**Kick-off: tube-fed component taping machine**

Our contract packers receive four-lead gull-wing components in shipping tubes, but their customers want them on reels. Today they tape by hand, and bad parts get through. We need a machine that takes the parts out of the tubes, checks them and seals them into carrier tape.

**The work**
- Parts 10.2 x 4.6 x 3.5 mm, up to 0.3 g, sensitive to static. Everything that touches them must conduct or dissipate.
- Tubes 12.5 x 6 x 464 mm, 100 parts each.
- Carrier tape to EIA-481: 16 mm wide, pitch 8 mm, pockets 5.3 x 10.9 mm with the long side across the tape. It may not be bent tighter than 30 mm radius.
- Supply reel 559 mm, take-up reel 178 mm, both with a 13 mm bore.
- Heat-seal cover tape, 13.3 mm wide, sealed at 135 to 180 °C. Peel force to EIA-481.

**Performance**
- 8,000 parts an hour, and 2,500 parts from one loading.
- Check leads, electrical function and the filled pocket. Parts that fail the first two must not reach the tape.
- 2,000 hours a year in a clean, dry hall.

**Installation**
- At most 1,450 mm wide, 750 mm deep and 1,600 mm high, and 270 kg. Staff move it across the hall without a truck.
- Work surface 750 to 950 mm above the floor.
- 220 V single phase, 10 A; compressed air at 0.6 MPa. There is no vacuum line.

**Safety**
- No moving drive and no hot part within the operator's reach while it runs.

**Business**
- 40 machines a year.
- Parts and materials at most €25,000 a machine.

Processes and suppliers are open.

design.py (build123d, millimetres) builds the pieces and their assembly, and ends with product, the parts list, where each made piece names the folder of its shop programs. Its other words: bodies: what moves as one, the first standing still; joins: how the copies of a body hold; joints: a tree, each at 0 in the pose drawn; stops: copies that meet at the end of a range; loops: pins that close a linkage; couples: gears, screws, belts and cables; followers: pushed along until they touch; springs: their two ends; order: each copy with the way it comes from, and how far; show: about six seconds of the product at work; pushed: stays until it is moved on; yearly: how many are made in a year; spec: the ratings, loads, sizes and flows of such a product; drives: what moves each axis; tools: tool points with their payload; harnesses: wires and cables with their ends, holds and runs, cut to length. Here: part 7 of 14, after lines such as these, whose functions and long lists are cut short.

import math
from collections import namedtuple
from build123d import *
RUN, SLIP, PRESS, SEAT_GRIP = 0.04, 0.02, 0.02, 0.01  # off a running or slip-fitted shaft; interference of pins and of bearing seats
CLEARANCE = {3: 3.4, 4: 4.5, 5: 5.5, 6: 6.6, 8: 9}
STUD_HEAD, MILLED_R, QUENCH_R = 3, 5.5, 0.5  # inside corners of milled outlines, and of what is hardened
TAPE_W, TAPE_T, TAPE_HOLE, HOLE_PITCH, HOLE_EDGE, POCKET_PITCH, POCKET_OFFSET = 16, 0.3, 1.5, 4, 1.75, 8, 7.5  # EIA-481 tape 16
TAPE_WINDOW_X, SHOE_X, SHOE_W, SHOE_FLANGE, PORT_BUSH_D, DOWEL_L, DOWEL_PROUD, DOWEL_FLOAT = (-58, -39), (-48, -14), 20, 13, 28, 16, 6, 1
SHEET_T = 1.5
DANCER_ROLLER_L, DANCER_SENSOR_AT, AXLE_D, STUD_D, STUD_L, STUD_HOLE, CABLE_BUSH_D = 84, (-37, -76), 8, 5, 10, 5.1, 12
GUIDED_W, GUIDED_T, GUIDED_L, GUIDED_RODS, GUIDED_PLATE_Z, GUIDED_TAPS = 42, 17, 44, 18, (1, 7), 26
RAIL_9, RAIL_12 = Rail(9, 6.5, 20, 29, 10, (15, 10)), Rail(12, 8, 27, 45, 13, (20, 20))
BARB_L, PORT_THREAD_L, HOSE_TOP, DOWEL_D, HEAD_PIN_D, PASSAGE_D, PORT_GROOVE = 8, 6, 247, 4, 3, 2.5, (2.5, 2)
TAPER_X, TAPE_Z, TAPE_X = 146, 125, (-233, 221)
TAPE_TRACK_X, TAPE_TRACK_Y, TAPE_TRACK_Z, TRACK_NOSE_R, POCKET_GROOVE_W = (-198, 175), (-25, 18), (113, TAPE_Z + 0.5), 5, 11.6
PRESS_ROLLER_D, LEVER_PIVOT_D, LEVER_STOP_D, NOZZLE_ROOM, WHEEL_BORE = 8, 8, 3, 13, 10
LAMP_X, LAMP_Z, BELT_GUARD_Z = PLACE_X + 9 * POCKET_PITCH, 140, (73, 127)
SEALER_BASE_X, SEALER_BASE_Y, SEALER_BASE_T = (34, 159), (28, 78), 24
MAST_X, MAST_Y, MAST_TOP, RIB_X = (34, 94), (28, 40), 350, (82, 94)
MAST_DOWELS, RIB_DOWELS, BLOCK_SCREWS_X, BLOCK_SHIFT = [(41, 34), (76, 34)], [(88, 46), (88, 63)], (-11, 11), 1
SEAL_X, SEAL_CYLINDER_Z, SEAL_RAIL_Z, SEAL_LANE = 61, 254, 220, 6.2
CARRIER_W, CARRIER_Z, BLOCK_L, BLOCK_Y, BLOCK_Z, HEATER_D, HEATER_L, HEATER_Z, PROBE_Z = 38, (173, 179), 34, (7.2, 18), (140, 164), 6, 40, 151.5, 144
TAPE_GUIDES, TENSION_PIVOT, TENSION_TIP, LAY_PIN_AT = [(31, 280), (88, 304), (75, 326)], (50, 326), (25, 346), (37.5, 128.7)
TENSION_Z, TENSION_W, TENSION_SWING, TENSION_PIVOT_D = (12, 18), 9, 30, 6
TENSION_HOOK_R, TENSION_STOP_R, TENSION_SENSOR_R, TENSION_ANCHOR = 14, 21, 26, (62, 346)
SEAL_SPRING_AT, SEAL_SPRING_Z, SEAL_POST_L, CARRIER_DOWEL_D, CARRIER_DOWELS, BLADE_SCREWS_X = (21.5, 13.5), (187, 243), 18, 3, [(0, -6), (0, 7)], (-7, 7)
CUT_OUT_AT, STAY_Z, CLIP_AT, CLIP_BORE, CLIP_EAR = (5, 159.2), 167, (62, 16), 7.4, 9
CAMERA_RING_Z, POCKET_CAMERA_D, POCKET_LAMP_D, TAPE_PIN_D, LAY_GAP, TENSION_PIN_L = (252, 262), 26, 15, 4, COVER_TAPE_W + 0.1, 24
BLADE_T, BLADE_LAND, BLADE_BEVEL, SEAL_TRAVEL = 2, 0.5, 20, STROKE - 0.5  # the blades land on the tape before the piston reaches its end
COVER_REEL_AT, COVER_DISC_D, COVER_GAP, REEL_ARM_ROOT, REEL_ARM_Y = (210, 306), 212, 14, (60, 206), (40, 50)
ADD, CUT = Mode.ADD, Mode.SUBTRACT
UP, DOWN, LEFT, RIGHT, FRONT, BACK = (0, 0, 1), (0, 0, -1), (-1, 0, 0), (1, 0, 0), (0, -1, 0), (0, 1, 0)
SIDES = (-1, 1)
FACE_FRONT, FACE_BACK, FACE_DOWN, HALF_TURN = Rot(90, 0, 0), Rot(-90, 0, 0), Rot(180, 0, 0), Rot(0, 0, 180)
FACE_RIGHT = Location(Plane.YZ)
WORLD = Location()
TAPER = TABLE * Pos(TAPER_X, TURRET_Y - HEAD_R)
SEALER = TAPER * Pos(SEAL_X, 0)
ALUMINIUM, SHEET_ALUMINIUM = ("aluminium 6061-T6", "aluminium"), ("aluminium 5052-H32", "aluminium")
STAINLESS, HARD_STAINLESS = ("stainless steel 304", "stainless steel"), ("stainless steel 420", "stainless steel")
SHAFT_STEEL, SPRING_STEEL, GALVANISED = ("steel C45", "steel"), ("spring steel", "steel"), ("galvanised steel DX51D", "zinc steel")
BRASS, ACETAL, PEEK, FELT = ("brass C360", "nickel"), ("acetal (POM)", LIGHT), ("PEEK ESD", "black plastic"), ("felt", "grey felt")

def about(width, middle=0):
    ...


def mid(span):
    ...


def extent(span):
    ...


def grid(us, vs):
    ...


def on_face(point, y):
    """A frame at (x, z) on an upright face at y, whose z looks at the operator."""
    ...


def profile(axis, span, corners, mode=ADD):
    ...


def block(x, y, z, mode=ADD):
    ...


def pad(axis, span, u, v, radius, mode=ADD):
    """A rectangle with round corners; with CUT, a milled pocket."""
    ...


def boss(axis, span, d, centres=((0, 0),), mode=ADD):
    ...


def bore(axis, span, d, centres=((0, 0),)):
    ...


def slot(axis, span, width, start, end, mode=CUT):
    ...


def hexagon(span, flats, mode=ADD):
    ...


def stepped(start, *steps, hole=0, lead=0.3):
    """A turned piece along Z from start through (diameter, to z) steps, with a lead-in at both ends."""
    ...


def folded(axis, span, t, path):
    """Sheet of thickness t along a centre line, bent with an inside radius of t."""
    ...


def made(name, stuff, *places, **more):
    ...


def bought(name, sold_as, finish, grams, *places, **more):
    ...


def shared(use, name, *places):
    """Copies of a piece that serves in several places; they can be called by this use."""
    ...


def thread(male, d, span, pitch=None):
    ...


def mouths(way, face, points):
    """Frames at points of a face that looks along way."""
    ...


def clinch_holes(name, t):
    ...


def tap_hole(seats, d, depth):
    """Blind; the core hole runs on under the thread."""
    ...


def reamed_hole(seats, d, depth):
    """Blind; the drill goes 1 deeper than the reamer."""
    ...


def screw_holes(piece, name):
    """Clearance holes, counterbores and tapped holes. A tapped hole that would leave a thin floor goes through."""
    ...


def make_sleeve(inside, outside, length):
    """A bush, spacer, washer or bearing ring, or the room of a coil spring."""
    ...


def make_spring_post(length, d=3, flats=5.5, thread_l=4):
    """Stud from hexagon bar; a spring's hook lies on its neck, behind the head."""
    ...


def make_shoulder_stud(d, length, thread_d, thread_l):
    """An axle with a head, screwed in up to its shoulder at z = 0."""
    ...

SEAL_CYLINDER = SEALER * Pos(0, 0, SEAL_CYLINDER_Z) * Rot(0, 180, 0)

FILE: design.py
def make_sealer_mast():
    left, right = MAST_X
    with BuildPart() as mast:
        profile("Y", MAST_Y, [(left, SEALER_BASE_T), (right, SEALER_BASE_T), (right, MAST_TOP), (LAMP_X - 16, MAST_TOP), (LAMP_X - 16, 305), (22, 305, MILLED_R), (22, 268), (left, 256, MILLED_R)])
        bore("Y", MAST_Y, TAPE_PIN_D, [LAY_PIN_AT])
        bore("Y", MAST_Y, STUD_D, [TENSION_PIVOT, on_tension_arm(TENSION_SENSOR_R)])
        bore("Y", MAST_Y, 3, [TENSION_ANCHOR, (SEAL_X + SEAL_SPRING_AT[0], SEAL_SPRING_Z[1])])
        bore("Y", MAST_Y, LEVER_STOP_D - PRESS, TENSION_STOPS)
        for x in BLADE_SCREWS_X:
            slot("Y", MAST_Y, 7, (SEAL_X + x, PROBE_Z - SEAL_TRAVEL), (SEAL_X + x, PROBE_Z))  # the key reaches the rear blade's screws
        reamed_hole(mouths(DOWN, SEALER_BASE_T, MAST_DOWELS), DOWEL_D, DOWEL_PROUD + 1)
        screw_holes(mast, "Sealer mast")
    return mast.part


def make_seal_spacer():
    with BuildPart() as spacer:
        block(about(GUIDED_W), (GUIDED_T / 2, MAST_Y[0]), (-GUIDED_L, 0))
        screw_holes(spacer, "Seal spacer")
    return spacer.part


def make_seal_slide():
    top, waist, foot = SEAL_CYLINDER_Z - GUIDED_PLATE_Z[1], 200, CARRIER_Z[1]
    with BuildPart() as slide:
        profile("Y", (-9, MAST_Y[0] - RAIL_9.top), [(-7, foot), (7, foot), (7, waist), (17, waist), (17, top), (-17, top), (-17, waist), (-7, waist)])
        reamed_hole(mouths(DOWN, foot, CARRIER_DOWELS), CARRIER_DOWEL_D, 7)
        tap_hole(mouths(RIGHT, 7, [(SEAL_SPRING_AT[1], SEAL_SPRING_Z[0])]), 3, 6)
        screw_holes(slide, "Seal slide")
    return slide.part


def make_blade_carrier():
    with BuildPart() as carrier:
        pad("Z", CARRIER_Z, about(CARRIER_W), about(CARRIER_W), 2)
        bore("Z", CARRIER_Z, CARRIER_DOWEL_D - PRESS, CARRIER_DOWELS)
        for x, y in grid(BLOCK_SCREWS_X, about(2 * mid(BLOCK_Y))):
            slot("Z", CARRIER_Z, CLEARANCE[3], *grid([x], about(BLOCK_SHIFT, y)))  # each blade is set across the tape onto its lane
        screw_holes(carrier, "Blade carrier")
    return carrier.part


def make_insulator():
    with BuildPart() as insulator:
        block(about(BLOCK_L), about(extent(BLOCK_Y)), (BLOCK_Z[1], CARRIER_Z[0]))
        screw_holes(insulator, "Insulator")
    return insulator.part


def make_heater_block():
    with BuildPart() as heated:
        block(about(BLOCK_L), about(extent(BLOCK_Y)), BLOCK_Z)
        bore("X", about(BLOCK_L), HEATER_D, [(0, HEATER_Z)])
        tap_hole(mouths(FRONT, -extent(BLOCK_Y) / 2, [CUT_OUT_AT]), 4, 5.5)
        for side in SIDES:
            tap_hole(mouths((side, 0, 0), side * BLOCK_L / 2, [(1, PROBE_Z)]), 3, 5)
        screw_holes(heated, "Heater block")
    return heated.part


def make_seal_blade():
    """Origin on the middle of its land."""
    top, land, half = BLOCK_Z[0] + 14 - BLADE_Z, BLADE_LAND / 2, BLADE_T / 2
    heel = (half - land) / math.tan(math.radians(BLADE_BEVEL))
    with BuildPart() as blade:
        profile("X", about(4 * POCKET_PITCH), [(-land, 0), (land, 0), (half, heel), (half, top), (-half, top), (-half, heel)])
        screw_holes(blade, "Seal blade")
    return blade.part


def make_thermocouple():
    with BuildPart() as probe:
        stepped(-4, (3, 0), (2.5, 8))
        hexagon((0, 2), 4.5)
    return probe.part


def make_cut_out():
    with BuildPart() as switch:
        stepped(-4, (4, 0), (7.8, 6))
        hexagon((0, 2), 8)
    return switch.part


def make_cable_stay():
    """Carries the clip that takes the stroke's bending off the hot leads."""
    wall = CARRIER_W / 2 + 1.5 * SHEET_T
    with BuildPart() as stay:
        folded("Y", (-10, 22), SHEET_T, [(wall, CARRIER_Z[1] + 2), (wall, STAY_Z), (CLIP_AT[0] + 13, STAY_Z)])
        clinch_holes("Cable stay", SHEET_T)
        screw_holes(stay, "Cable stay")
    return stay.part


def make_cable_clip():
    """Stands on z = 0; the bundle runs along X."""
    centre = [(0, CLIP_BORE / 2 + 1.5)]
    with BuildPart() as clip:
        boss("X", about(8), CLIP_BORE + 2.6, centre)
        block(about(8), (0, CLIP_EAR + 4), (0, 1.5))
        bore("X", about(8), CLIP_BORE, centre)
        screw_holes(clip, "Cable clip")
    return clip.part


def make_seal_spring_post():
    return make_spring_post(SEAL_POST_L)


def make_seal_spring():
    """Lifts the hot head, with twice its weight, when the air is off."""
    return make_sleeve(4.4, 6, SEAL_SPRING_L)


def make_lay_pin():
    """Its groove lays the cover tape on the carrier; it is screwed in or out to set the tape over the lanes. Z runs toward the operator from the groove's middle."""
    near, far = about(LAY_GAP)
    with BuildPart() as pin:
        stepped(-MAST_Y[1] - 6, (TAPE_PIN_D, 2 - MAST_Y[0]), (3, 3.5 - MAST_Y[0]), (6, near), (TAPE_PIN_D + 0.4, far), (6, far + 4))
    return pin.part


def make_seal_hood():
    side = (CARRIER_W + SHEET_T) / 2
    with BuildPart() as hood:
        folded("Z", (BLOCK_Z[0], CARRIER_Z[1]), SHEET_T, [(-side, 24), (-side, -side - 2), (side, -side - 2), (side, 24)])
        pad("X", (0, CARRIER_W), about(33), (BLOCK_Z[0] - 5, HEATER_Z + 5), 2, CUT)  # the leads leave here
        pad("X", (0, CARRIER_W), about(14), BLOCK_Z, 2, CUT)
        pad("Y", (-CARRIER_W, 0), about(30), (BLOCK_Z[0] - 5, HEATER_Z), 2, CUT)
        screw_holes(hood, "Seal hood")
    return hood.part


def make_tape_guide():
    """A polished spool that the cover tape slides round; Z runs out from the mast."""
    near, far = about(COVER_GAP, MAST_Y[0])
    with BuildPart() as guide:
        stepped(0, (9, near - 2), (15, near), (11, far), (15, far + 2))
        screw_holes(guide, "Tape guide")
    return guide.part


def on_tension_arm(radius, aside=0, swing=0):
    """A place on the mast, given along and across the arm."""
    way = (Vector(TENSION_TIP) - Vector(TENSION_PIVOT)).normalized().rotate(Axis.Z, swing)
    return tuple(Vector(TENSION_PIVOT) + way * radius + way.rotate(Axis.Z, 90) * aside)[:2]


def make_tension_arm():
    """Gives way to each step of the cover tape while the reel gathers speed; when the tape ends, it springs back over its sensor."""
    tip, hook = [(x - TENSION_PIVOT[0], z - TENSION_PIVOT[1]) for x, z in (TENSION_TIP, on_tension_arm(TENSION_HOOK_R))]
    with BuildPart() as arm:
        boss("Z", TENSION_Z, 12)
        slot("Z", TENSION_Z, TENSION_W, (0, 0), tip, ADD)
        fillet([edge for edge in arm.edges().filter_by(Axis.Z) if edge.center().X < 0 and math.hypot(edge.center().X, edge.center().Y) < 7], MILLED_R)
        boss("Z", (0.1, TENSION_Z[0]), 12)
        bore("Z", (0, TENSION_Z[1]), TENSION_PIVOT_D)
        bore("Z", TENSION_Z, TAPE_PIN_D - PRESS, [tip])
        bore("Z", TENSION_Z, 3, [hook])
    return arm.part


def make_tension_pivot():
    return make_shoulder_stud(TENSION_PIVOT_D, TENSION_Z[1] + 0.1, STUD_D, STUD_L)


def make_tension_spring():
    """Gives the cover tape 0.4 to 1.9 N over the arm's swing."""
    return make_sleeve(3.3, 4.5, TENSION_SPRING_L)


def make_cover_sensor():
    with BuildPart() as sensor:
        stepped(0.5 - extent(MAST_Y) - TENSION_Z[0], (STUD_D, 6))
        hexagon((0, 2.5), 7)
    return sensor.part


def make_camera_plate():
    foot = CAMERA_RING_Z[1]
    with BuildPart() as plate:
        profile("Y", (MAST_Y[0] - 6, MAST_Y[0]), [(-22, foot), (22, foot), (22, foot + 6), (16, foot + 12, MILLED_R), (16, MAST_TOP), (-16, MAST_TOP), (-16, foot + 12, MILLED_R), (-22, foot + 6)])
        bore("Y", (MAST_Y[0] - 6, MAST_Y[0]), 20, [(0, foot + 26)])
        screw_holes(plate, "Camera plate")
    return plate.part


def make_camera_ring():
    with BuildPart() as holder:
        profile("Z", CAMERA_RING_Z, [(-22, -22, 12), (22, -22, 12), (22, MAST_Y[0]), (-22, MAST_Y[0])])
        bore("Z", CAMERA_RING_Z, POCKET_CAMERA_D)
        screw_holes(holder, "Camera ring")
    return holder.part


def make_pocket_camera():
    with BuildPart() as camera:
        stepped(-8, (14, -2), (POCKET_CAMERA_D - RUN, 10), (30, 13))
        bore("Z", (-8, -7), 9)
    return camera.part


def make_lamp_holder():
    with BuildPart() as holder:
        pad("Z", (TAPE_TRACK_Z[1] + 1, TAPE_TRACK_Z[1] + 4), about(22), (TAPE_TRACK_Y[0], 0), 2)
        boss("Z", (TAPE_TRACK_Z[1] + 1, LAMP_Z), 23)
        bore("Z", (TAPE_Z, LAMP_Z), POCKET_LAMP_D)
        screw_holes(holder, "Lamp holder")
    return holder.part


def make_pocket_lamp():
    with BuildPart() as lamp:
        stepped(-9, (POCKET_LAMP_D - RUN, 0), (28, 14), hole=12, lead=0.8)
    return lamp.part


BLADE_Z = TAPE_Z + TAPE_T + SEAL_TRAVEL
SEAL_RAIL, POCKET_VIEW = SEALER * on_face((0, SEAL_RAIL_Z), MAST_Y[0]), TAPER * Pos(LAMP_X, 0)
HOT_BLOCKS = [SEALER * turn * Pos(0, mid(BLOCK_Y)) for turn in (HALF_TURN, WORLD)]
SEAL_SPRING_L, TENSION_SPRING_L = extent(SEAL_SPRING_Z) - 3, math.dist(TENSION_ANCHOR, on_tension_arm(TENSION_HOOK_R)) - 3
TENSION_STOPS = [on_tension_arm(TENSION_STOP_R, side * (TENSION_W + LEVER_STOP_D) / 2, swing) for side, swing in zip(SIDES, (0, TENSION_SWING))]
TENSION_HOOKS = [(TAPER * on_face(point, MAST_Y[0] - TENSION_Z[0] / 2)).position for point in (TENSION_ANCHOR, on_tension_arm(TENSION_HOOK_R))]
CABLE_CLIP = SEALER * Pos(*CLIP_AT, STAY_Z - SHEET_T / 2) * Rot(0, 0, 28) * FACE_DOWN
made("Sealer base", ALUMINIUM, TAPER)
shared("Sealer dowel", "Dowel pin", *[TAPER * Pos(x, y, SEALER_BASE_T + DOWEL_PROUD - DOWEL_L) for x, y in MAST_DOWELS + RIB_DOWELS])
made("Sealer rib", ALUMINIUM, TAPER)
made("Sealer mast", ALUMINIUM, TAPER)
made("Seal spacer", ALUMINIUM, SEAL_CYLINDER)
bought("Seal rail", "miniature linear guide size 9 x 60", "steel", 23, SEAL_RAIL)
bought("Seal carriage", "miniature linear guide size 9 x 60", "steel", 16, SEAL_RAIL)
made("Seal slide", ALUMINIUM, SEALER)
made("Blade carrier", STAINLESS, SEALER)
made("Insulator", ("PEEK", "#cfc6b4 plastic"), *HOT_BLOCKS)
made("Heater block", BRASS, *HOT_BLOCKS)
made("Seal blade", HARD_STAINLESS, *[SEALER * turn * Pos(0, SEAL_LANE, BLADE_Z) for turn in (HALF_TURN, WORLD)])
bought("Heater", "cartridge heater 6 x 40 with earthed sheath and cable, 220 V 60 W", "stainless steel", 6, *[SEALER * Pos(-BLOCK_L / 2, side * mid(BLOCK_Y), HEATER_Z) * FACE_RIGHT for side in SIDES])
bought("Thermocouple", "screw-in thermocouple type K, M3", "stainless steel", 0.7,
       *[SEALER * Pos(BLOCK_L / 2, side * (mid(BLOCK_Y) + 1), PROBE_Z) * FACE_RIGHT for side in SIDES], threads=[thread(True, 3, (-4, 0))])
made("Seal hood", STAINLESS, SEALER)
shared("Carrier dowel", "Short pin", *[SEALER * Pos(x, y, CARRIER_Z[0]) for x, y in CARRIER_DOWELS])
bought("Cut-out", "screw-in thermal cut-out M4, opens at 230 C, 24 V 1 A", "brass", 2, *[hot * on_face(CUT_OUT_AT, -extent(BLOCK_Y) / 2) for hot in HOT_BLOCKS], threads=[thread(True, 4, (-4, 0))])
made("Cable stay", STAINLESS, SEALER)
bought("Cable clip", "stainless P-clip with silicone liner for a bundle of 7.5", "stainless steel", 3, CABLE_CLIP)
made("Seal spring post", STAINLESS, SEALER * on_face((SEAL_SPRING_AT[0], SEAL_SPRING_Z[1]), MAST_Y[0]), SEALER * Pos(7, SEAL_SPRING_AT[1], SEAL_SPRING_Z[0]) * FACE_RIGHT)
made("Seal spring", SPRING_STEEL, SEALER * Pos(*SEAL_SPRING_AT, SEAL_SPRING_Z[0] + 1.5))
made("Tape guide", STAINLESS, *[TAPER * on_face(point, MAST_Y[0]) for point in TAPE_GUIDES])
made("Tension arm", BRASS, TAPER * on_face(TENSION_PIVOT, MAST_Y[0]))
